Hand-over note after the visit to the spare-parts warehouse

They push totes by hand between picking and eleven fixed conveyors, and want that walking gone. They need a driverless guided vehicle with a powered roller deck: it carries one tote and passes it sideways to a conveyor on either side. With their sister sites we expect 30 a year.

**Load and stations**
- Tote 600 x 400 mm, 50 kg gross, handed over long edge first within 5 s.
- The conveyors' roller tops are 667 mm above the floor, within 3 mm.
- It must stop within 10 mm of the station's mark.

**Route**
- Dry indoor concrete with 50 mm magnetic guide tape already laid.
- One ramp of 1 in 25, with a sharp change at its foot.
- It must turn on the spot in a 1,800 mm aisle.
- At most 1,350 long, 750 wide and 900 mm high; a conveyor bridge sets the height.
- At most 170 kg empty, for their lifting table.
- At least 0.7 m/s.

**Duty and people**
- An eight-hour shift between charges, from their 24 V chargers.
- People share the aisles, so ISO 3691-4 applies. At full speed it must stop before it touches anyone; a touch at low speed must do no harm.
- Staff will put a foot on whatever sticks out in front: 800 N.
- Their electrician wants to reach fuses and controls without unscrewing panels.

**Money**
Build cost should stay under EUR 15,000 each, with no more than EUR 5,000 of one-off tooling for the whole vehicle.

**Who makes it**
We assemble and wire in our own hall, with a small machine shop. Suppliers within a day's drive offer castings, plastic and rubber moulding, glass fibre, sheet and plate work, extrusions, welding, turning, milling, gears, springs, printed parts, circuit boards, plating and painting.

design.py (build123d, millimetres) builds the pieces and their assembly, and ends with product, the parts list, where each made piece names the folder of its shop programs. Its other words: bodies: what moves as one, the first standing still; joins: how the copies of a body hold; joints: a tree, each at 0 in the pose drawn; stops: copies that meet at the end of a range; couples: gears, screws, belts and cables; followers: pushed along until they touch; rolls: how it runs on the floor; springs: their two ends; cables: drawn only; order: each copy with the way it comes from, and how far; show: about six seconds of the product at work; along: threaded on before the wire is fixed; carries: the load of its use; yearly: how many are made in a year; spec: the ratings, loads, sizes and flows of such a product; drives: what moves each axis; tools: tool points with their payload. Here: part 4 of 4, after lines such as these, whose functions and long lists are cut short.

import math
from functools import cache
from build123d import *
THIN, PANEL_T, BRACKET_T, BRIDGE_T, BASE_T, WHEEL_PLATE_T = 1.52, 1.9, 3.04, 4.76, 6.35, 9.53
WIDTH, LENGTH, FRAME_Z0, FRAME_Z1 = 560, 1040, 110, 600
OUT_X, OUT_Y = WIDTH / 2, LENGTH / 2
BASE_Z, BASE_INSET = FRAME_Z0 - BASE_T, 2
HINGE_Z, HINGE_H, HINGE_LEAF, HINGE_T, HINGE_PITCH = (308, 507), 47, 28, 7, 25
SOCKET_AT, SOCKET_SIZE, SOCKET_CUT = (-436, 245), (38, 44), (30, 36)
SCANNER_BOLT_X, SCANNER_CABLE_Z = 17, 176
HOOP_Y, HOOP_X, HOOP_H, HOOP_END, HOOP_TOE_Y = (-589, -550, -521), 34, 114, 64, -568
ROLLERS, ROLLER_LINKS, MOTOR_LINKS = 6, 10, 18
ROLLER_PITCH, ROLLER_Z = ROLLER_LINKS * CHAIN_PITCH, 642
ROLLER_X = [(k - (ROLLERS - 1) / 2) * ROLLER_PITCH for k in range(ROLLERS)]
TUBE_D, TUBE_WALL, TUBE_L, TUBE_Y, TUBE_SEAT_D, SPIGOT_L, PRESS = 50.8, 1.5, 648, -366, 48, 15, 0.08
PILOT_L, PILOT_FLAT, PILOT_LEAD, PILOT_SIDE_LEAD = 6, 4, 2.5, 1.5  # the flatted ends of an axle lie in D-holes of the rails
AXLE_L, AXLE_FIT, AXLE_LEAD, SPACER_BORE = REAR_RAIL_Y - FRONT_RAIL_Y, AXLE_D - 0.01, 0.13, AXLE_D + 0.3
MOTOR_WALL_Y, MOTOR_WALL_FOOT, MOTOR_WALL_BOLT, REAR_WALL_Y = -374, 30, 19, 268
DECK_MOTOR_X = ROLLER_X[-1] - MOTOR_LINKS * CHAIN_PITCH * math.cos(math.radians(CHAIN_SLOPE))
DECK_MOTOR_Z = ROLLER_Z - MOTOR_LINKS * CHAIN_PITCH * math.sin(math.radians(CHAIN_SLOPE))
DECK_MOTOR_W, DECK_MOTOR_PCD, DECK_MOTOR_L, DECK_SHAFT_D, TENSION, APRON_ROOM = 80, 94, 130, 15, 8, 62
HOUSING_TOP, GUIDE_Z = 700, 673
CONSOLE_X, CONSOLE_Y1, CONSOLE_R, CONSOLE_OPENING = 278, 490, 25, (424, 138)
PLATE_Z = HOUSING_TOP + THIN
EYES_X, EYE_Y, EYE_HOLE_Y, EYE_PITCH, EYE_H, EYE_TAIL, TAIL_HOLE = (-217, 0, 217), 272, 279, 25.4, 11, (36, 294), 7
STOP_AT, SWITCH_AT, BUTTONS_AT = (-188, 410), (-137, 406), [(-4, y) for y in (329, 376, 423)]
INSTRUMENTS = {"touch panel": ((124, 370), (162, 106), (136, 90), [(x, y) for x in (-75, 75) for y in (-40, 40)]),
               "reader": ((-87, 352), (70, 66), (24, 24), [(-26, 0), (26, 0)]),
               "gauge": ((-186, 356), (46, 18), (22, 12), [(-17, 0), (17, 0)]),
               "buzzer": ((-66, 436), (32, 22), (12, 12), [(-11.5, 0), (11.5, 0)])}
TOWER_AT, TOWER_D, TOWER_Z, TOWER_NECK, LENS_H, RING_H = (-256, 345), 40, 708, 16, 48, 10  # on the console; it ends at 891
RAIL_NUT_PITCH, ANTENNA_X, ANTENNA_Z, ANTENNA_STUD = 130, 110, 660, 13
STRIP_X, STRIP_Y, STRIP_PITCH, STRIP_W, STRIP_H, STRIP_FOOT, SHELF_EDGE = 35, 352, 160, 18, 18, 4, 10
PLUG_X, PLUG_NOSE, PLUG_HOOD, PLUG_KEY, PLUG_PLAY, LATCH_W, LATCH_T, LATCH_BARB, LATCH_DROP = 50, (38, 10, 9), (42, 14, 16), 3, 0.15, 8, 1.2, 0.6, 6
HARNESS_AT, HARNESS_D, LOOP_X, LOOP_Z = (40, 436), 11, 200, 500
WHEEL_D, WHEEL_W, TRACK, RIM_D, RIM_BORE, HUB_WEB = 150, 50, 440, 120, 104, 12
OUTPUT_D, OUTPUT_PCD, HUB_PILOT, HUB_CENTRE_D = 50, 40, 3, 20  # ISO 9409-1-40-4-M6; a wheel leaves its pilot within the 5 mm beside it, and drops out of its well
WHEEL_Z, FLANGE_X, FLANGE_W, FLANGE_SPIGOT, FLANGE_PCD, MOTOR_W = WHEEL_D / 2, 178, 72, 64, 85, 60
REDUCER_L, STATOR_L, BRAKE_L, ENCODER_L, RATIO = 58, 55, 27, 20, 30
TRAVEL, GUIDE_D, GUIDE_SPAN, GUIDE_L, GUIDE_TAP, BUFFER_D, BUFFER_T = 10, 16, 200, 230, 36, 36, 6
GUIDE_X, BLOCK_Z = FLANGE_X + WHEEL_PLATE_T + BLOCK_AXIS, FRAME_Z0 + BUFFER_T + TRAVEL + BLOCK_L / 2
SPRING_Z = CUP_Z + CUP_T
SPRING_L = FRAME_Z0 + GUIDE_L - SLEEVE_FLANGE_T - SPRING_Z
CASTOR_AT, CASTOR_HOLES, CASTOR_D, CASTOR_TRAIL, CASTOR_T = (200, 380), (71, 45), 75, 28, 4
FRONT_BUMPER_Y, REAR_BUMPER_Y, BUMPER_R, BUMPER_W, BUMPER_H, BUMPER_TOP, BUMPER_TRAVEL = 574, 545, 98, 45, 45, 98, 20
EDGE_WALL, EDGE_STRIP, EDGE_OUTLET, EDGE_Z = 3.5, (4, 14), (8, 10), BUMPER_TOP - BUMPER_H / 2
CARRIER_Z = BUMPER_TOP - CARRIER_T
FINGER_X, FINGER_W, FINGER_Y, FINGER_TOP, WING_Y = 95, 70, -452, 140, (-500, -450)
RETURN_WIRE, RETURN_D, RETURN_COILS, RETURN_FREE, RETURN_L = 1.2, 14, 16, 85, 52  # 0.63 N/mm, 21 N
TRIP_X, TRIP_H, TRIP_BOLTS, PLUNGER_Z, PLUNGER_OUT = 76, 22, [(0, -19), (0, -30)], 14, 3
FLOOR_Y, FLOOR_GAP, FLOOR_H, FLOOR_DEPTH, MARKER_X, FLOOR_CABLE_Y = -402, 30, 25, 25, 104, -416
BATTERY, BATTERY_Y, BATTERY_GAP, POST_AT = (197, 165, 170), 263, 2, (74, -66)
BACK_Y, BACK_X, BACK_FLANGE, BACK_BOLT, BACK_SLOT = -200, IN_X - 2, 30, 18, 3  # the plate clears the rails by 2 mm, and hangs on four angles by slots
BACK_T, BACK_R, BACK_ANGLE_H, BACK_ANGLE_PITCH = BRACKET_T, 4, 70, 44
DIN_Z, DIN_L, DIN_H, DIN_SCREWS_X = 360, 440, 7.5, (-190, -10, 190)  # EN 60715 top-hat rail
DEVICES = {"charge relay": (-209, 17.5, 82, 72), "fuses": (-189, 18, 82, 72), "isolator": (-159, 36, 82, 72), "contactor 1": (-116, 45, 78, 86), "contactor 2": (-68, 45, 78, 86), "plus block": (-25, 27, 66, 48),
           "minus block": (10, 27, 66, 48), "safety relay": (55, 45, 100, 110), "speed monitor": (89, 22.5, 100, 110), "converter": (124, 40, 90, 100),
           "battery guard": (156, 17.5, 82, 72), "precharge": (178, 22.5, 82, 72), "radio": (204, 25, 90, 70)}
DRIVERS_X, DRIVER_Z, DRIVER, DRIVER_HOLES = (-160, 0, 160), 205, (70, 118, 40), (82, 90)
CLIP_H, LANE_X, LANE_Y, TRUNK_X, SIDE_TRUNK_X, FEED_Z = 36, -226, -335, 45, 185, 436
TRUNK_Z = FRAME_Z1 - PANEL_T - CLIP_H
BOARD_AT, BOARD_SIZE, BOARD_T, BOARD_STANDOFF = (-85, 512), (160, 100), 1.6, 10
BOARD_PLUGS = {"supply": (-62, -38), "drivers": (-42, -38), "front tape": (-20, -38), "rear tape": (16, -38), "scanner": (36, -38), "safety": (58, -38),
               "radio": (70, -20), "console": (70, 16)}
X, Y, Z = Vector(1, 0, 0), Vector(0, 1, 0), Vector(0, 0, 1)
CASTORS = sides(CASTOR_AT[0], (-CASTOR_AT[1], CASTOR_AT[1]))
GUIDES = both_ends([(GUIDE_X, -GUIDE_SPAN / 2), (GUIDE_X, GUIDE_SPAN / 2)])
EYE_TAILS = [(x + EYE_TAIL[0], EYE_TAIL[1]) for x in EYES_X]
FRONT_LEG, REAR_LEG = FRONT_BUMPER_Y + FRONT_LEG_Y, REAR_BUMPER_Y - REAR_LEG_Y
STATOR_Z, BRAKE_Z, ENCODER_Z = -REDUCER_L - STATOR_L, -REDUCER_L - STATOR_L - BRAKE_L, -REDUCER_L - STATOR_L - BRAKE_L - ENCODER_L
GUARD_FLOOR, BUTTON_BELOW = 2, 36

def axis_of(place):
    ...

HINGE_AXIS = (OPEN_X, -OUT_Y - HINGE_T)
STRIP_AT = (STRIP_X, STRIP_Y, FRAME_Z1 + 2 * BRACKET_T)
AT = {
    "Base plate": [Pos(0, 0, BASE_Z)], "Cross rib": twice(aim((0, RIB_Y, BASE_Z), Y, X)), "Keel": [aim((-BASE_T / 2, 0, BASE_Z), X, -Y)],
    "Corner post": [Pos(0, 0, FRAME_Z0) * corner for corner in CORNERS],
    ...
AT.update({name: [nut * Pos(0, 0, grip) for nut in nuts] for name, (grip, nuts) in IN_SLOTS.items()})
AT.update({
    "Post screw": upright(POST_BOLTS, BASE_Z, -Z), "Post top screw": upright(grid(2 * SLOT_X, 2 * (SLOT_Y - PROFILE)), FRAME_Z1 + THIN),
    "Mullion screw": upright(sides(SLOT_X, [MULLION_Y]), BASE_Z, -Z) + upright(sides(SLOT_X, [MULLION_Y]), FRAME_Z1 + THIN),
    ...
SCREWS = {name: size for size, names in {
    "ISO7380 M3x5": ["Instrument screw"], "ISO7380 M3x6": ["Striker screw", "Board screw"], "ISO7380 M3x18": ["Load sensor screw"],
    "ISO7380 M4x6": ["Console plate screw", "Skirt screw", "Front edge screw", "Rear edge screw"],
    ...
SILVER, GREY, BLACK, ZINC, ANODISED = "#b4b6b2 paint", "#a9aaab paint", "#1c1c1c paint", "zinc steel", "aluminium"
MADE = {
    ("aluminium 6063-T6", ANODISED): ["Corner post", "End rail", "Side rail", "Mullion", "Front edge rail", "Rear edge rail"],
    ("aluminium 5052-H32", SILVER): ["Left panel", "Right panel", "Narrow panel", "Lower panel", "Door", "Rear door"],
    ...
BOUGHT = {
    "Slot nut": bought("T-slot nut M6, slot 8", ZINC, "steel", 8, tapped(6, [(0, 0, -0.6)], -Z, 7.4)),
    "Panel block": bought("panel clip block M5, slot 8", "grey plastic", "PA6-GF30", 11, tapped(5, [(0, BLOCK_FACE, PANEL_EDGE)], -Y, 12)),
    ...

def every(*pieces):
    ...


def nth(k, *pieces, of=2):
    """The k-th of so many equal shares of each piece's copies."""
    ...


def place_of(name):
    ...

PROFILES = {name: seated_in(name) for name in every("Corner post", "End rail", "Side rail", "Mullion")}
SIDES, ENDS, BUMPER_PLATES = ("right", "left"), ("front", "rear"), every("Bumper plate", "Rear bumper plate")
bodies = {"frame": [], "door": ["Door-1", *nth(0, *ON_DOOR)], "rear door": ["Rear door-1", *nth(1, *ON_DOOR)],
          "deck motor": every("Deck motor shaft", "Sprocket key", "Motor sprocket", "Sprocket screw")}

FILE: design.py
joints = [{"name": "deck", "type": "hinge", "on": "frame", "moves": "deck motor", "at": [DECK_MOTOR_X, MOTOR_WALL_Y, DECK_MOTOR_Z], "axis": [0, 1, 0]},
          {"name": "rear door", "type": "hinge", "on": "frame", "moves": "rear door", "at": [-HINGE_AXIS[0], -HINGE_AXIS[1], HINGE_Z[0]], "axis": [0, 0, 1], "range": [0, 180], "holds_by": ["Door catch-2", "Striker-2"]},
          {"name": "door", "type": "hinge", "on": "frame", "moves": "door", "at": [*HINGE_AXIS, HINGE_Z[0]], "axis": [0, 0, 1], "range": [0, 180], "holds_by": ["Door catch-1", "Striker-1"]}]  # the magnet holds it shut; open, it swings free
stops = [{"joint": "door", "at": 0, "between": ["Striker-1", "Door catch-1"]}, {"joint": "door", "at": 180, "between": ["Door leaf-1", "Post leaf-1"]},
         {"joint": "rear door", "at": 0, "between": ["Striker-2", "Door catch-2"]}, {"joint": "rear door", "at": 180, "between": ["Door leaf-3", "Post leaf-3"]}]
couples, springs, wheels, followers = [], [], [], []
drives = [{"joint": "deck", "by": ["Deck motor-1", "Deck motor shaft-1"], "rated": 6, "peak": 12, "speed": 450, "brake": True}]
for k, x in reversed(list(enumerate(ROLLER_X))):
    name, last = f"roller {k + 1}", k == ROLLERS - 1
    bodies[name] = nth(k, "Roller tube", "Sprocket hub", "Roller cap", "Front bearing outer ring", "Rear bearing outer ring", of=ROLLERS)
    joints.append({"name": name, "type": "hinge", "on": "frame", "moves": name, "at": [x, 0, ROLLER_Z], "axis": [0, 1, 0]})
    couples.append({"follows": name, "drive": "deck" if last else f"roller {k + 2}", "between": [f"Sprocket hub-{k + 1}", "Motor sprocket-1" if last else f"Sprocket hub-{k + 2}"],
                    "belt": "Motor chain-1" if last else f"Roller chain-{k + 1}"})
for k, (side, s) in enumerate(zip(SIDES, (1, -1))):
    carrier, wheel, rotor, lift = f"{side} carrier", f"{side} wheel", f"{side} rotor", f"{side} suspension"
    bodies[carrier] = nth(k, "Wheel plate", "Reducer case", "Motor stator", "Motor brake", "Motor encoder", "Linear block", "Seat washer", "Reducer screw", "Block screw")
    bodies[wheel] = nth(k, "Reducer output", "Wheel hub", "Tyre", "Wheel screw")
    bodies[rotor] = nth(k, "Motor rotor")
    joints += [{"name": lift, "type": "slide", "on": "frame", "moves": carrier, "at": [s * GUIDE_X, 0, BLOCK_Z], "axis": [0, 0, 1], "range": [-TRAVEL, TRAVEL]},  # below 0 only where the floor dips
               {"name": wheel, "type": "hinge", "on": carrier, "moves": wheel, "at": [s * TRACK / 2, 0, WHEEL_Z], "axis": [1, 0, 0]},
               {"name": rotor, "type": "hinge", "on": carrier, "moves": rotor, "at": [s * (FLANGE_X - REDUCER_L), 0, WHEEL_Z], "axis": [1, 0, 0]}]
    stops += [{"joint": lift, "at": -TRAVEL, "between": [f"Linear block-{4 * k + 1}", f"Rubber stop-{2 * k + 1}"]},
              {"joint": lift, "at": TRAVEL, "between": [f"Seat washer-{2 * k + 1}", f"Spring guide-{2 * k + 1}"]}]
    couples.append({"follows": rotor, "drive": wheel, "ratio": RATIO, "between": [f"Motor rotor-{k + 1}", f"Reducer output-{k + 1}"], "unit": True})
    drives.append({"joint": wheel, "by": [f"Motor stator-{k + 1}", f"Motor rotor-{k + 1}"], "rated": 16, "peak": 32, "speed": 600, "brake": True})
    springs += [{"copy": f"Suspension spring-{n + 1}", "from": [carrier, [*GUIDES[n], SPRING_Z]], "to": ["frame", [*GUIDES[n], SPRING_Z + SPRING_L]]} for n in (2 * k, 2 * k + 1)]
    wheels.append([wheel, f"Tyre-{k + 1}"])
for k, (x, y) in enumerate(CASTORS):
    fork, wheel = f"castor {k + 1} swivel", f"castor {k + 1} wheel"
    bodies[fork], bodies[wheel] = [f"Castor fork-{k + 1}"], [f"Castor wheel-{k + 1}"]
    joints += [{"name": fork, "type": "hinge", "on": "frame", "moves": fork, "at": [x, y, BASE_Z], "axis": [0, 0, 1]},
               {"name": wheel, "type": "hinge", "on": fork, "moves": wheel, "at": [x, y + CASTOR_TRAIL, CASTOR_D / 2], "axis": [1, 0, 0]}]
    wheels.append([wheel, f"Castor wheel-{k + 1}"])
for k, (end, s) in enumerate(zip(ENDS, (1, -1))):
    name = f"{end} bumper"
    bodies[name] = every(*(f"{end.title()} {piece}" for piece in ("band", "edge rail", "edge screw", "rubber", "strip", "tab"))) + [BUMPER_PLATES[k]]
    joints.append({"name": name, "type": "slide", "on": "frame", "moves": name, "at": list(place_of(BUMPER_PLATES[k]).position), "axis": [0, s, 0], "range": [0, BUMPER_TRAVEL]})
    stops += [{"joint": name, "at": at, "between": [BUMPER_PLATES[k], f"Slide pad-{k + 1}"]} for at in (0, BUMPER_TRAVEL)]
    springs += [{"copy": spring, "from": ["frame", list(place_of(spring).position)], "to": [name, list((place_of(spring) * Pos(0, 0, RETURN_L)).position)]} for spring in nth(k, "Bumper spring")]
    for plunger in nth(k, "Switch plunger"):  # held in at rest; they tell that the carrier is out, and back up the edge
        trip = plunger.lower().replace("-", " ")
        bodies[trip] = [plunger]
        joints.append({"name": trip, "type": "slide", "on": "frame", "moves": trip, "at": list(place_of(plunger).position), "axis": [0, s, 0], "range": [-1, PLUNGER_OUT]})
        followers.append({"joint": trip, "between": [plunger, BUMPER_PLATES[k]], "toward": 1})

RAIL_DEVICES = every("Charge relay", "Fuse terminal", "Isolator", "Contactor", "Plus block", "Minus block", "Safety relay", "Speed monitor", "Converter", "Battery guard", "Precharge relay", "Radio")
BASE_CLIPS, PLATE_CLIPS, TRAY_CLIPS, HARNESS_CLIP = (every("Cable clip")[a:b] for a, b in ((0, 3), (3, 6), (6, 12), (12, 13)))
joins = [[name, profile, "clamp"] for profile, seated in PROFILES.items() for name in seated if name.startswith("Panel block")]
joins += [[name, sheet, "press"] for piece, sheet in (("Console nut", "Console top-1"), ("Wall nut", "Rear wall-1"), ("Sensor nut", "Rear wall-1"), ("Strap nut", "Battery strap-1"),
                                                   ("Skirt nut", "Console skirt-1"), ("Plate nut", "Electrical plate-1"), ("Cover standoff", "Front housing-1"), ("Board standoff", "Electrical plate-1")) for name in every(piece)]  # clinched
joins += [[a, b, "press"] for inner, outer in (("Sprocket hub", "Roller tube"), ("Roller cap", "Roller tube"), ("Front bearing outer ring", "Sprocket hub"), ("Rear bearing outer ring", "Roller cap"))
          for a, b in zip(every(inner), every(outer))]
joins += [[name, rail, "press"] for k, rail in enumerate(every("Roller rail")) for name in nth(k, "Rail nut")] + [[name, battery, "glue"] for name, battery in zip(every("Battery pad"), every("Battery"))]
joins += [[name, sheet, "glue"] for clips, sheet in zip((BASE_CLIPS, PLATE_CLIPS, TRAY_CLIPS, HARNESS_CLIP), every("Base plate", "Electrical plate", "Deck tray", "Console plate")) for name in clips]
joins += [[name, "DIN rail-1", "snap"] for name in RAIL_DEVICES] + [["Door pull-1", "Door-1", "snap"], ["Door pull-2", "Rear door-1", "snap"], ["Charging socket-1", "Left panel-1", "snap"], ["Console plug-1", "Terminal strip-1", "snap"]]
joins += [[name, sheet, "snap"] for piece, sheet in (("Base grommet", "Base plate-1"), ("Plate grommet", "Electrical plate-1"), ("Console grommet", "Console top-1")) for name in every(piece)]
joins += [[name, "Base plate-1", "glue"] for name in every("Rubber stop")] + [["Touch glass-1", "Touch panel-1", "glue"]]
joins += [[tyre, hub, "glue"] for tyre, hub in zip(every("Tyre"), every("Wheel hub"))]  # the tread is bonded to the rim, which is masked for anodising
joins += [["Console top-1", "Console skirt-1", "weld"]]  # TIG, ground flush
joins += [[name, sheet, "press"] for k, sheet in enumerate(("Door-1", "Rear door-1")) for name in nth(k, "Door nut")]
joins += [[name, battery, "press"] for k, battery in enumerate(every("Battery")) for name in nth(k, "Pole cap")]
joins += [[name, "Base plate-1", "weld"] for name in every("Cross rib", "Keel")] + [["Keel-1", name, "weld"] for name in every("Cross rib")]
for k, end in enumerate(("Front", "Rear")):  # stitch welds from below
    joins += [[name, f"{end} band-1", "weld"] for name in [BUMPER_PLATES[k], *every(f"{end} tab")]] + [[f"{end} rubber-1", f"{end} edge rail-1", "snap"]]


# ---------------------------------------------------------------- order of assembly
def put(names, way=None, travel=40):
    """way is the side that it comes from, or a list of straight moves from its place outward."""
    names = [names] if isinstance(names, str) else names
    if isinstance(way, list):
        return [{"put": names, "path": [list(move) for move in way]}]
    return [{"put": names, **({"from": [round(v, 4) for v in way], "travel": travel} if way else {})}]


def axial(names, travel=60, sign=1):
    """Steps for copies that each come along their own axis, as screws do."""
    ways = {}
    for name in names:
        ways.setdefault(tuple(round(sign * v, 4) + 0 for v in axis_of(place_of(name))), []).append(name)
    return [step for way, some in ways.items() for step in put(some, way, travel)]


def group(name, steps, way, travel=None):
    return [{"group": name, "steps": steps}, *put("@" + name, way, travel)]


def profile(name, travel):
    """A length of profile with its nuts and blocks slid in from the end, set down from above."""
    return group(name.lower(), put(name) + put(PROFILES[name], axis_of(place_of(name)), LENGTH), Z, travel)


order = put("Base plate-1") + put(every("Cross rib"), -Z) + put("Keel-1", -Z)
for k in range(len(CASTORS)):
    order += put(nth(k, "Castor plate", "Castor fork", "Castor wheel", of=4), -Z)
order += axial(every("Castor screw")) + axial(every("Castor nut")) + put(BASE_CLIPS, Z)
order += put(every("Base grommet"), Z) + put(every("Guide shaft"), Z) + axial(nth(0, "Shaft washer")) + axial(every("Shaft foot screw")) + put(every("Rubber stop"), Z, GUIDE_L + 10)
for row in (0, 1):
    order += put(nth(row, "Linear block", of=4) + nth(row + 2, "Linear block", of=4), Z, GUIDE_L)
for k, (side, out) in enumerate(zip(SIDES, (X, -X))):  # the blocks are screwed to their plate where they ride on the shafts, and so take the shafts' span
    order += group(f"{side} drive", put(nth(k, "Wheel plate")) + put(nth(k, "Reducer case", "Reducer output", "Motor stator", "Motor rotor", "Motor brake", "Motor encoder"), -out, 70)
                   + axial(nth(k, "Reducer screw")), Z, 330) + axial(nth(k, "Block screw"))
order += put(every("Seat washer"), Z, 90) + put(every("Suspension spring"), Z, 90) + put(every("Spring guide"), Z, 70) + put(every("Bridge"), Z, GUIDE_L + 10)
order += axial(nth(1, "Shaft washer")) + axial(every("Shaft top screw")) + axial(every("Bridge screw"))
for name in every("End rail")[:2] + every("Side rail")[:2]:
    order += profile(name, 40)
order += axial(every("Base screw"))
for k, (side, out) in enumerate(zip(SIDES, (X, -X))):  # from below, as in service; there each screw is turned to the bottom, where a driver passes under the bumper
    order += group(f"{side} wheel", put(nth(k, "Wheel hub")) + put(nth(k, "Tyre"), out, 60), [out * (HUB_PILOT + 1), -Z * WHEEL_D]) + axial(nth(k, "Wheel screw"))
for name in every("Corner post", "Mullion"):
    order += profile(name, 60)
order += axial(every("Post screw") + nth(0, "Mullion screw"))
for k, end in enumerate(("Front", "Rear")):
    pads = every("Slide pad")[k::2]  # laid in the slots
    order += group(f"{end.lower()} bumper", put(f"{end} band-1") + put([BUMPER_PLATES[k], *every(f"{end} tab")], Z)
                   + put(f"{end} edge rail-1", (-Y, Y)[k], FRONT_LEG + 20) + axial(every(f"{end} edge screw"))
                   + put(every(f"{end} rubber", f"{end} strip"), (-Y, Y)[k], FRONT_LEG + 20) + put(pads, Z), -Z, 150)
order += put(every("Slide bush"), -Z) + axial(every("Bush screw")) + [step for k in range(4) for step in put(nth(k, "Bumper switch", "Switch plunger", of=4), Z)] + axial(every("Switch screw"))
for k in range(4):
    out = axis_of(AT["Spring rod"][k])
    order += group(f"bumper spring {k + 1}", put(nth(k, "Spring seat", of=4)) + put(nth(k, "Spring rod", of=4), out) + axial(nth(k, "Rod screw", of=4)) + put(nth(k, "Bumper spring", of=4), out, 70), -out, 16)
order += axial(every("Seat screw"))
order += group("front sensors", put("Sensor bracket-1") + put(["Tape sensor-1", "Marker sensor-1"], -Y) + axial(nth(0, "Tape sensor screw") + every("Marker screw")), -Z, 110)
order += group("rear sensor", put("Sensor bracket-2") + put("Tape sensor-2", Y) + axial(nth(1, "Tape sensor screw")), -Z, 110) + axial(every("Sensor bracket screw"))
order += put("Battery tray-1", Z) + put(every("Battery"), Z, 500) + put(every("Battery pad", "Pole cap"), Z) + group("battery strap", put("Battery strap-1") + put(every("Strap nut"), -Z, 10) + put("Main fuse-1", Z) + axial(every("Fuse screw")), Z, 200) + axial(every("Strap screw"))
for name in every("End rail")[2:] + every("Side rail")[2:]:
    order += profile(name, 50)
order += put(every("Corner angle"), Z) + axial(every("Angle screw"), 14) + put(every("Ledge"), Z) + axial(every("Post top screw", "Ledge screw")) + put("Door catch-1", Y, 90) + put("Door catch-2", -Y, 90) + axial(every("Catch screw"))
order += put(every("Plate angle"), Z) + axial(every("Electrical plate screw"), 14)
order += group("electrics", put("Electrical plate-1") + put(every("Board standoff", "Plate nut"), Y) + put(every("Plate grommet", "DIN rail", "Traction driver", "Deck driver", "Controller board") + PLATE_CLIPS, -Y)
               + axial(every("DIN rail screw", "Driver screw", "Board screw")) + [step for name in RAIL_DEVICES for step in put(name, -Y)], [-Y * (BACK_FLANGE + 2), Z * 500])
order += put(nth(0, "Plate screw"), [-Y * 30, -X * 80]) + put(nth(1, "Plate screw"), [-Y * 30, X * 80])
order += group("deck drive", put("Motor wall-1") + put(every("Deck motor", "Deck motor shaft"), Y) + axial(every("Deck motor screw")) + put("Sprocket key-1", Z, 10)
               + put("Motor sprocket-1", -Y) + axial(every("Sprocket screw"), 12), Z, 170) + axial(every("Motor wall screw"))
order += group("rear wall", put("Rear wall-1") + put(every("Wall nut", "Sensor nut"), -Z, 10), Z, 20) + axial(nth(1, "Mullion screw"))
order += group("deck tray", put("Deck tray-1") + put(TRAY_CLIPS, -Z), Z, 160) + axial(every("Tray screw"))
order += group("rear rail", put("Roller rail-2") + put(nth(1, "Rail nut"), -Z), Z, 40) + axial(nth(1, "Roller rail screw"))
order += put("Strip shelf-1", Z) + axial(every("Shelf screw")) + put("Terminal strip-1", Z) + axial(every("Strip screw"))
for k in range(ROLLERS):
    one = lambda *pieces: nth(k, *pieces, of=ROLLERS)
    order += group(f"roller {k + 1}", put(one("Roller tube")) + put(one("Sprocket hub"), -Y) + put(one("Roller cap"), Y)
                   + put(one("Front bearing inner ring", "Front bearing outer ring"), -Y) + put(one("Rear bearing inner ring", "Rear bearing outer ring"), Y)
                   + put(one("Roller axle"), Y, AXLE_L) + put(f"Axle spacer-{k + 1}", -Y) + put(f"Axle spacer-{ROLLERS + k + 1}", Y), -Y, AXLE_L + 100)
order += [{"put": every("Roller chain", "Motor chain"), "in_place": "opened"}]  # each is closed by its connecting link
order += group("front rail", put("Roller rail-1") + put(nth(0, "Rail nut"), Z), [-Y * (PILOT_L + 1), Z * 70]) + axial(nth(0, "Roller rail screw"))  # pushed onto the six pilots, up to their shoulders
order += put("Chain guard-1", -Z, 160) + axial(every("Guard screw"))  # it is brought in from the side first
order += group("front housing", put("Front housing-1") + put(every("Cover standoff"), Y, 25), Z, 140) + axial(every("Housing screw")) + put("Front cover-1", Z, 110) + axial(every("Cover screw"))
order += group("console", put("Console skirt-1") + put("Console top-1", Z) + put(every("Console nut"), -Z, 10) + axial(every("Skirt nut"), 10) + put(every("Console grommet"), Z, 10)
               + put("Antenna-1", Y) + axial(every("Antenna nut"))
               + put(every("Tower base", "Tower ring", "Green tier", "Amber tier", "Red tier", "Tower cap", "Tower rod"), Z) + axial(every("Tower nut")), Z, 110) + axial(every("Console screw", "Skirt screw"))
order += put("Load guide-1", Z) + axial(every("Guide screw"))
for k in range(len(EYES_X)):
    order += put(nth(k, "Load sensor", "Sensor window", of=3), Z)
order += axial(every("Load sensor screw"))
order += put("Console plug-1", Z, 120)  # through the opening, while the wired plate lies on the rollers; the harness's loop then goes down beside the strip
order += group("console plate", put("Console plate-1") + put(every("Touch panel", "Touch glass"), Z) + put(every("Card reader", "Battery gauge", "Buzzer", "Stop guard"), Z) + axial(every("Instrument screw"))
               + put(every("Stop button", "Stop mushroom"), Z, 80) + put(every("Mode switch", "Switch knob"), Z)
               + [step for k, lens in enumerate(every("Green lens", "White lens")) for step in put([f"Push button-{k + 1}", lens], Z)]
               + axial(every("Button nut", "Switch nut")) + put(HARNESS_CLIP, -Z), Z, 60) + axial(every("Console plate screw"))
order += group("left panel", put("Left panel-1") + put("Charging socket-1", -X), -X, 40) + put("Narrow panel-1", -X) + put(["Right panel-1", "Narrow panel-2"], X)
order += put("Lower panel-1", -Y) + axial(every("Panel screw"))
order += group("scanner", put("Scanner plate-1") + put(every("Scanner chassis", "Scanner hood", "Scanner band", "Scanner lid"), -Y) + axial(every("Scanner screw")), -Y, 20) + axial(every("Scanner plate screw"))
order += put("Scanner guard-1", Z, 120) + axial(every("Scanner guard screw"))
for k, (name, out) in enumerate((("Door", -Y), ("Rear door", Y))):
    order += group(name.lower(), put(f"{name}-1") + put(nth(k, "Door nut", "Striker"), -out) + put(nth(k, "Door pull"), out)
                   + put(nth(2 * k, "Door leaf", "Post leaf", of=4), out) + put(nth(2 * k + 1, "Door leaf", "Post leaf", of=4), out)
                   + axial(nth(k, "Door hinge screw", "Striker screw")), out, 40) + axial(nth(k, "Post hinge screw"))


# ---------------------------------------------------------------- cables
def cable(d, colour, *corners, end="frame"):
    """A cable along straight runs, bent at each corner on a radius of 3.2 diameters."""
    points = [Vector(*p) for p in corners]
    ways = [(b - a).normalized() for a, b in zip(points, points[1:])]
    through = [(points[0], ways[0])]
    for p, a, b in zip(points[1:], ways, ways[1:]):
        lead = 3.2 * d * math.tan(math.radians(a.get_angle(b)) / 2)
        through += [(p - a * lead, a), (p + b * lead, b)]
    through = [["frame", list(p), list(way)] for p, way in through] + [[end, list(points[-1]), list(ways[-1])]]
    return {"d": d, "finish": colour + " rubber", "through": through}


def terminal(name, side, dx, y):
    """A terminal on the upper (1) or lower (-1) shoulder of a rail device."""
    return (DEVICES[name][0] + dx, y, DIN_Z + side * DEVICES[name][2] / 2)


def jumper(d, colour, a, b, z):
    return cable(d, colour, a, (*a[:2], z), (*b[:2], z), b)


def from_board(d, plug, y, *onward, dx=0):
    x, z = BOARD_AT[0] + BOARD_PLUGS[plug][0] + dx, BOARD_AT[1] + BOARD_PLUGS[plug][1]
    return cable(d, "grey", (x, BACK_Y + BACK_T - BOARD_STANDOFF - BOARD_T, z), (x, y, z), *[(x, y, p) if isinstance(p, int) else p for p in onward])

def along_floor(plug, lane, x, *onward, dx=0):
    """From the board sideways to the clips, down the plate, and over the base plate to the front."""
    y, z = BACK_Y - CLIP_H + 4.3 * (1.5 - lane), FRAME_Z0 + CLIP_H + 4.3 * (lane - 2)
    return from_board(4, plug, y, (LANE_X, y, PLUG_Z), (LANE_X, y, z), (LANE_X, LANE_Y, z), (x, LANE_Y, z), *[(x, p, z) if isinstance(p, int) else p for p in onward], dx=dx)


def side_trunk(d, colour, dx, dz, start, *onward):
    """From a rail device up the plate, and back under the deck to the console."""
    x, y, z = SIDE_TRUNK_X + dx, start[1], TRUNK_Z + dz
    return cable(d, colour, start, (start[0], y, 462), (x, y, 490), (x, y, z), (x, 270, z), *onward)


def edge_lead(s, reach):
    """Down through the base plate's grommet, and in a bow that takes up the stroke to the edge's outlet."""
    y = FLOOR_CABLE_Y - 4.4
    return [(0, s * y, EDGE_Z), (s * -35, s * (y - 40), EDGE_Z), (s * -35, s * (60 - reach), EDGE_Z), (0, s * (28 - reach), EDGE_Z), (0, s * (EDGE_OUTLET[1] - reach), EDGE_Z)]


def to_strip(d, colour, x, y, z, *before):
    """Rises behind the terminal strip, and enters it from the rear."""
    return cable(d, colour, *before, (x, y, before[-1][2]), (x, y, z), (x, STRIP_Y + STRIP_W / 2, z))


def to_harness(at, below, x, row, tier):
    """From under an instrument to its lane in the harness, which it joins at x."""
    y, z = HARNESS_AT[1] + 3 * row, HARNESS_Z + 3 * tier
    return cable(3, "grey", (*at, PLATE_Z - below), (*at, min(z, PLATE_Z - below - 10)), (x, y, z), (HARNESS_AT[0] + 3, y, z))


POSTS = [(s * (BATTERY[0] + BATTERY_GAP) / 2 + u * POST_AT[0], BATTERY_Y + POST_AT[1], FRAME_Z0 + THIN + BATTERY[2] + 6) for s in (-1, 1) for u in (-1, 1)]
DRIVER_TOP, DRIVER_FOOT, SENSOR_TOP = DRIVER_Z + DRIVER[1] / 2, DRIVER_Z - DRIVER[1] / 2, FLOOR_GAP + FLOOR_H
HARNESS_Z, HOOD_Z, STRIP_TIERS = HOUSING_TOP - CLIP_H - HARNESS_D / 2, STRIP_AT[2] + STRIP_H + PLUG_HOOD[2] / 2, (614, 620)
FEED_X, CHARGE_X, PLUG_Z, SCANNER_BACK_Y = DEVICES["isolator"][0], DEVICES["charge relay"][0], BOARD_AT[1] + BOARD_PLUGS["supply"][1], -OUT_Y - BRACKET_T
# Rails
#   battery 24 V, 40 A: two 12 V 40 Ah blocks in series, fuse 40 A, two-pole isolator; 10 mm2
#   charging 24 V, 15 A: the socket, the charge relay's make contact, a 16 A fuse, the battery's side of the isolator; 2.5 mm2.
#     Only the charger's plug, which bridges pilot and minus, pulls the relay in: without it the socket is dead
#   motor 24 V, 24 A rated, 47 A for seconds: isolator, contactors 1 and 2 in series, plus block; back by the minus block; 6 mm2, then a 20 A fuse and 2.5 mm2 to each driver.
#     The precharge relay and its 10 ohm lie across contactor 2. After a reset contactor 1 closes unloaded, the drivers' links (about 4 mF) fill at 2.9 A at most,
#     and 0.5 s later contactor 2 closes on under 0.3 V: less than 10 A. They then stay closed until a latched stop
#   guarded 22.8 to 29 V, 3.3 A: isolator, 7.5 A fuse, battery guard; from there to the converter, the gauge and the board's battery input, and to nothing ahead of it.
#     The controller calls for a charge at 23.8 V and parks at 23.2 V. After a minute under 22.8 V, with a fifth of the charge left, the guard cuts all but its own 1 mA.
#     The charger brings it back, and so does the selector's third position while it is held, so that the brakes can still be opened
#   logic 24 V, 4.2 A (2.7 A used): the converter, its minus on the minus block; it also feeds the drivers' logic and encoders, which stay awake in every stop
#   5 V, 0.5 A: the regulator on the controller board
# Loads
#   wheel motors (10 A, 20 A peak): one traction driver each; their encoders: to the speed monitor, and on from there to that driver
#   wheel brakes (0.3 A each): a safe output of the safety relay and nothing else; in driving it is on only while both drivers ask for it
#   deck motor (3.5 A) with its Hall sensors and brake: the deck driver, by one cable
#   tape sensors, marker sensor, scanner's warning field: their plugs on the controller board; drivers, radio and console have an RS-485 port each
#   everything on the console plate: one harness of 24 cores with 0.6 m of loop, and its plug on the terminal strip; load sensors and tower light: the strip's terminals
#   from the strip: one trunk to the board (touch panel, reader, buzzer, start, halt, mode, load sensors, lamps), one to the safety relay (stop button, reset, brake release)
#     and one to the battery guard (gauge, override)
#   antenna: on the console's back, by a coaxial lead to the radio
# Stop circuit: the safety relay's four safe outputs feed contactor 1, contactor 2, the drivers' torque enable and the wheel brakes.
#   Its signal outputs: the drivers' quick stop, the precharge relay, two pairs for the scanner's field set, and two states for the board, which can't arm it
#   ramped stop: the drivers brake at 0.9 m/s2 (100 N on a tread that bears 390 N, 7.5 N m); brakes and torque drop at standstill, after 1 s at the latest, or at once if the speed lags the ramp
#   scanner's stop field: a ramped stop with the contactors closed; it ends 2 s after the field in use is clear
#   stop button, charge relay, or 0.1 s without the board's pulse: a ramped stop, and then both contactors open
#   safety edges, bumper switches and overspeed: brakes, torque and contactors drop at once. These and the last are latched, until the white reset button is pressed
#   field sets: the board asks for one by two lines; the safety relay switches the scanner to it, and has the speed monitor hold both wheels to that set's limit
#     run, forward to 0.785 m/s: the field reaches 600 beyond the bumper, for a stop of 450 (110 in 0.14 s of delay, 340 of ramp)
#     slow, forward to 0.4 m/s: 220, for a stop of 145
#     creep, the only set in which a wheel may turn backward (docking, backing off, turning on the spot, running the deck): the field ends at the bumper,
#       no point of which may exceed 0.15 m/s; from that it stops in 19 mm: 4 to trip the edge, 9 of delay and 6 of braking at a grip of 0.5.
#       While the wheels turn opposite ways, the limit is 0.08 m/s at the bumper's corners, or 0.027 at the wheels, for a stop of 11 mm
#   brake release: from standstill, the selector is held in its spring-return position and the reset button pressed; torque stays off. The safety relay drops the brakes again
#     when the selector is let go, the stop button is pressed, an edge trips anew or the speed passes 0.3 m/s. With no battery, each brake has its hand lever
cables = [
    jumper(7, "black", POSTS[1], POSTS[2], 320),
    cable(7, "red", POSTS[0], (*POSTS[0][:2], 325), (-110, BATTERY_Y, 302), (-26, BATTERY_Y, 302)),
    cable(7, "red", (26, BATTERY_Y, 302), (75, BATTERY_Y, 302), (75, 240, 380), (FEED_X - 7, -110, FEED_Z), (FEED_X - 7, -240, FEED_Z), terminal("isolator", 1, -7, -240)),
    cable(7, "black", POSTS[3], (*POSTS[3][:2], 360), (FEED_X + 7, -125, FEED_Z), (FEED_X + 7, -240, FEED_Z), terminal("isolator", 1, 7, -240)),
    cable(4, "red", (26 - OUT_X, SOCKET_AT[0] + 6, SOCKET_AT[1] - 5), (CHARGE_X - 4, SOCKET_AT[0] + 6, SOCKET_AT[1] - 5), (CHARGE_X - 4, -254, 284), terminal("charge relay", -1, -4, -254)),
    cable(3, "white", (26 - OUT_X, SOCKET_AT[0], SOCKET_AT[1] + 7), (CHARGE_X + 3, SOCKET_AT[0], SOCKET_AT[1] + 7), (CHARGE_X + 3, -256, 296), terminal("charge relay", -1, 3, -256)),
    cable(4, "black", (26 - OUT_X, SOCKET_AT[0] - 6, SOCKET_AT[1] - 5), (-198, SOCKET_AT[0] - 6, SOCKET_AT[1] - 5), (-198, -284, 280), (-198, -284, 440), (FEED_X + 9, -256, 440), terminal("isolator", 1, 9, -256)),
    jumper(4, "red", terminal("charge relay", -1, 4, -220), terminal("fuses", -1, -5, -250), 303),
    jumper(3.5, "yellow", terminal("charge relay", 1, 0, -256), terminal("safety relay", 1, -16, -274), 453),
    from_board(3, "supply", -219.5, 454, (DEVICES["battery guard"][0] - 4, -219.5, 454), terminal("battery guard", 1, -4, -219.5), dx=4),
    jumper(3, "black", terminal("minus block", 1, -6, -233), terminal("battery guard", 1, -4, -233), 430),
    jumper(3, "red", terminal("contactor 2", 1, -10, -210), terminal("precharge", 1, -5, -210), 422),
    jumper(3, "red", terminal("precharge", 1, 5, -214), terminal("plus block", 1, 0, -214), 436),
    jumper(3.5, "blue", terminal("safety relay", 1, 16, -256), terminal("precharge", 1, 0, -256), 426),
    jumper(3.5, "yellow", terminal("safety relay", 1, 12, -295), terminal("speed monitor", 1, 4, -295), 426),
    *[jumper(3.5, "yellow", terminal("safety relay", -1, dx, y), (x + 26, -230, DRIVER_TOP), z) for x, dx, y, z in zip(DRIVERS_X, (-16, -16, 16), (-262, -250, -244), (276, 276, 277))],
    jumper(4, "red", terminal("fuses", 1, -4, -254), terminal("isolator", 1, -7, -254), 420),
    jumper(5, "red", terminal("isolator", -1, -7, -242), terminal("contactor 1", -1, -10, -242), 299),
    jumper(5, "red", terminal("contactor 1", 1, 0, -240), terminal("contactor 2", 1, -10, -240), 420),
    jumper(5, "red", terminal("contactor 2", -1, 0, -232), terminal("plus block", -1, -9, -232), 302),
    jumper(5, "black", terminal("isolator", -1, 7, -211), terminal("minus block", -1, -9, -211), 300),
    jumper(3, "red", terminal("isolator", -1, -3, -254), terminal("fuses", -1, 5, -254), 303),
    jumper(3, "red", terminal("fuses", 1, 5, -249), terminal("battery guard", 1, -4, -249), 446),
    jumper(3, "red", terminal("battery guard", -1, -4, -254), terminal("converter", -1, 0, -254), 300),
    cable(3.5, "blue", terminal("converter", -1, 8, -224.5), (DEVICES["converter"][0] + 8, -224.5, DRIVER_TOP)),  # on to the other two with the RS-485 links
    side_trunk(3, "black", 4, 0, terminal("radio", 1, 6, -216), (ANTENNA_X, 450, TRUNK_Z), (ANTENNA_X, 450, ANTENNA_Z), (ANTENNA_X, CONSOLE_Y1 - ANTENNA_STUD, ANTENNA_Z)),
    side_trunk(4, "red", -4, 4, terminal("battery guard", 1, 4, -228), (55, 395, TRUNK_Z + 4), (55, 395, STRIP_TIERS[0]), (55, STRIP_Y + STRIP_W / 2, STRIP_TIERS[0])),
    jumper(3, "black", terminal("minus block", 1, 6, -226), terminal("converter", 1, -10, -226), 424),
    jumper(4, "red", terminal("plus block", -1, -9, -223), (DRIVERS_X[0] - 18, -223, DRIVER_TOP), 290),
    cable(4, "red", terminal("plus block", -1, 0, -228), (DEVICES["plus block"][0], -228, DRIVER_TOP)),
    jumper(4, "red", terminal("plus block", -1, 9, -232), (DRIVERS_X[2] - 18, -232, DRIVER_TOP), 284),
    jumper(4, "black", terminal("minus block", -1, -9, -217), (DRIVERS_X[0] - 6, -217, DRIVER_TOP), 282),
    cable(4, "black", terminal("minus block", -1, 0, -223), (DEVICES["minus block"][0], -223, DRIVER_TOP)),
    jumper(4, "black", terminal("minus block", -1, 9, -217), (DRIVERS_X[2] - 6, -217, DRIVER_TOP), 290),
    jumper(4, "blue", terminal("converter", -1, 0, -280), terminal("safety relay", -1, 0, -280), 290),
    jumper(3.5, "blue", terminal("safety relay", 1, -6, -256), terminal("contactor 2", 1, 10, -256), 426),
    jumper(3.5, "blue", terminal("safety relay", 1, -6, -264), terminal("contactor 1", 1, 10, -264), 432),
    cable(6, "black", (DRIVER[0] / 2, -222, 240), (62, -222, 240), (62, -335, 240), (62, -335, 440), (DECK_MOTOR_X, -300, 440), (DECK_MOTOR_X, -300, DECK_MOTOR_Z - DECK_MOTOR_W / 2 + 1)),
    *[jumper(4, "grey", (a + 10, -220, DRIVER_FOOT), (b - 10, -220, DRIVER_FOOT), 126) for a, b in zip(DRIVERS_X, DRIVERS_X[1:])],
    from_board(4, "supply", -223, 447, (DEVICES["converter"][0] + 10, -223, 447), terminal("converter", 1, 10, -223)),
    from_board(4, "drivers", -229, (LANE_X, -229, PLUG_Z), (LANE_X, -229, 292), (DRIVERS_X[0] - 28, -229, 292), (DRIVERS_X[0] - 28, -229, DRIVER_TOP)),
    along_floor("front tape", 1, -3, FLOOR_CABLE_Y, (-3, FLOOR_CABLE_Y, SENSOR_TOP)),
    along_floor("front tape", 2, 3, FLOOR_CABLE_Y, (3, FLOOR_CABLE_Y, 78), (MARKER_X, FLOOR_CABLE_Y, 78), (MARKER_X, FLOOR_CABLE_Y, SENSOR_TOP), dx=5),
    from_board(4, "rear tape", -226, (BOARD_AT[0] + BOARD_PLUGS["rear tape"][0], -226, TRUNK_Z + 4), (TRUNK_X - 5, -226, TRUNK_Z + 4), (TRUNK_X - 5, 265, TRUNK_Z + 4), (0, 330, TRUNK_Z - 10), (0, -FLOOR_CABLE_Y, 440), (0, -FLOOR_CABLE_Y, SENSOR_TOP)),
    along_floor("scanner", 3, -6, -468, (-2.6, -498, SCANNER_CABLE_Z), (-2.6, SCANNER_BACK_Y, SCANNER_CABLE_Z)),
    cable(5, "yellow", terminal("safety relay", -1, -6, -292), (49, -292, 200), (6, -425, 151), (2.2, -468, 151), (2.2, -498, SCANNER_CABLE_Z), (2.2, SCANNER_BACK_Y, SCANNER_CABLE_Z)),
    from_board(5, "safety", -292, (49, -292, PLUG_Z), terminal("safety relay", 1, -6, -292)),
    from_board(4, "radio", -234, (70, -234, 445), (DEVICES["radio"][0], -234, 445), terminal("radio", 1, 0, -234)),
    from_board(8.5, "console", -250, (TRUNK_X - 2, -250, TRUNK_Z - 5), (TRUNK_X - 2, 400, TRUNK_Z - 5), (TRUNK_X - 2, 400, 616), (TRUNK_X - 2, STRIP_Y + STRIP_W / 2, 616)),
    to_strip(6, "yellow", 25, 390, 616, terminal("safety relay", 1, -9, -278), (TRUNK_X + 1, -278, TRUNK_Z + 5), (TRUNK_X + 1, 300, TRUNK_Z + 5)),
    *[cable(3.5, "yellow", (10 - TRIP_X, y, 121), (TRIP_X - 10, y, 121)) for y in (FINGER_Y - 21, 21 - FINGER_Y)],
    cable(4, "yellow", (TRIP_X + 10, FINGER_Y - 21, 121), (103, FINGER_Y - 21, 121), (103, FINGER_Y - 21, 240), (61, -292, 280), terminal("safety relay", -1, 6, -292)),
    cable(4, "yellow", (-TRIP_X - 10, 21 - FINGER_Y, 121), (-103, 21 - FINGER_Y, 121), (-103, 21 - FINGER_Y, 480), (70, 330, 520), (TRUNK_X + 7, 265, TRUNK_Z), (TRUNK_X + 7, -286, TRUNK_Z), (61, -286, 450), terminal("safety relay", 1, 6, -286)),
    cable(3.5, "yellow", terminal("safety relay", -1, -16, -286), (39, -286, 230), (0, FLOOR_CABLE_Y - 4.4, 190), *edge_lead(1, FRONT_BUMPER_Y), end="front bumper"),
    cable(3.5, "yellow", terminal("safety relay", 1, 16, -274), (71, -274, 470), (TRUNK_X + 5.5, -250, TRUNK_Z - 5.5), (TRUNK_X + 5.5, 265, TRUNK_Z - 5.5), (0, 4.4 - FLOOR_CABLE_Y, 500), *edge_lead(-1, REAR_BUMPER_Y), end="rear bumper"),
    cable(5, "grey", (*TOWER_AT, HOUSING_TOP - TOWER_NECK), (*TOWER_AT, 616), (-25, 384, 616), (-25, STRIP_Y + STRIP_W / 2, 616)),
    to_harness(STOP_AT, BUTTON_BELOW - GUARD_FLOOR, -150, 1, 0), to_harness(SWITCH_AT, 24, -110, 0, 0), to_harness(INSTRUMENTS["gauge"][0], 22, -60, -1, 0),
    to_harness(INSTRUMENTS["reader"][0], 12, -34, 0, 1), to_harness(INSTRUMENTS["buzzer"][0], 18, -40, 1, 1),
    *[to_harness(at, BUTTON_BELOW, x, row, -1) for at, x, row in zip(BUTTONS_AT, (28, 22, 16), (-1, 0, 1))],
    cable(3, "grey", (INSTRUMENTS["touch panel"][0][0] - (INSTRUMENTS["touch panel"][2][0] - 1) / 2, 395, 672), (28, 395, 672), (28, HARNESS_AT[1] - 3, HARNESS_Z + 3), (HARNESS_AT[0] + 3, HARNESS_AT[1] - 3, HARNESS_Z + 3)),
    cable(HARNESS_D, "black", (HARNESS_AT[0] + 3, HARNESS_AT[1], HARNESS_Z), (LOOP_X, HARNESS_AT[1], HARNESS_Z), (LOOP_X, HARNESS_AT[1], LOOP_Z), (LOOP_X, STRIP_Y, LOOP_Z), (LOOP_X, STRIP_Y, HOOD_Z),
          (STRIP_X + PLUG_X + PLUG_HOOD[0] / 2, STRIP_Y, HOOD_Z)),
    *[cable(3, "black", (x + 16.5, EYE_Y, 708), (tail, EYE_Y, 708), (tail, y, 708), (tail, y, 682), (tail, y + 20, 682), (tail, y + 20, z), (end, y + 20, z), (end, STRIP_Y - STRIP_W / 2, z))
      for x, (tail, y), end, z in zip(EYES_X, EYE_TAILS, (-25, 10, -5), (STRIP_TIERS[0], *STRIP_TIERS[::-1]))],
]
for side, s in zip(SIDES, (1, -1)):  # motor, encoder and brake; the loops take up the suspension's travel
    driver_x, relay = s * (DRIVERS_X[2] - DRIVER[0] / 2), terminal("safety relay", -1, 19 if s > 0 else -8, -256)
    monitor, onward = terminal("speed monitor", -1, 0, -268 + 6 * s), terminal("speed monitor", -1, 6 * s, -210)
    cables.append(cable(4.5, "green", onward, *([(*onward[:2], 184)] if s > 0 else [(*onward[:2], 272), (-108, onward[1], 272), (-108, onward[1], 184)]), (driver_x, onward[1], 184)))
    for d, colour, start, x, z, top, plug_x, plug_z in ((7, "orange", [(driver_x, -228, 209)], 84, 209, 250, FLANGE_X + STATOR_Z + 17, 40),
                                                        (4.5, "green", [monitor, (*monitor[:2], 250 if s > 0 else 198)], 78, 198, 222, FLANGE_X + ENCODER_Z + 10, 32),
                                                        (3, "black", [relay] + [(*relay[:2], 296), (-74, relay[1], 296)] * (s < 0), 74, 209, 236, FLANGE_X + STATOR_Z - 7, 28)):
        cables.append(cable(d, colour, *start, (s * x, start[0][1], z), (s * x, -140, z), (s * plug_x, -70, top), (s * plug_x, 0, top - 30), (s * plug_x, 0, WHEEL_Z + plug_z), end=f"{side} carrier"))

product = {
    "name": "Guided vehicle with roller deck",
    "yearly": 30,
    "pieces": {**{name: {"folder": name.lower().replace(" ", "_"), "material": material, "finish": finish} for (material, finish), names in MADE.items() for name in names},
               **BOUGHT, **{name: {"bought": size, "finish": ZINC} for name, size in SCREWS.items()}},
    "bodies": bodies, "joins": joins, "joints": joints, "stops": stops, "couples": couples, "followers": followers, "springs": springs, "drives": drives, "cables": cables, "order": order,
    "rolls": {"along": [0, -1, 0], "wheels": wheels},
    "tools": [{"on": "Deck tray-1", "at": [0, TUBE_Y + TUBE_L / 2, ROLLER_Z + TUBE_D / 2], "payload_kg": 50}],
    "carries": [{"on": every("Roller tube")[1:5], "newtons": 500}],
    "show": [{"move": {"roll": 300}, "seconds": 1}, {"light": True, "move": {"deck": 900}, "seconds": 2, "steady": True},
             {"move": {"door": 110}, "seconds": 0.8}, {"move": {"door": 0}, "seconds": 0.7}, {"move": {"roll": 0}, "seconds": 2, "steady": True}],
    "spec": {"grams": 130000, "volts": 24, "watts": 500, "run_hours": 8,
             "loads": [{"on": "Front band-1", "newtons": 800, "way": [0, 0, -1], "at": [0, -FRONT_BUMPER_Y, CARRIER_Z]},  # a foot on the bumper
                       {"on": "Scanner guard-1", "newtons": 800, "way": [0, 0, -1], "at": [0, HOOP_Y[0], FRAME_Z0 + HOOP_H + BASE_T]}]},  # and on the scanner's guard
}
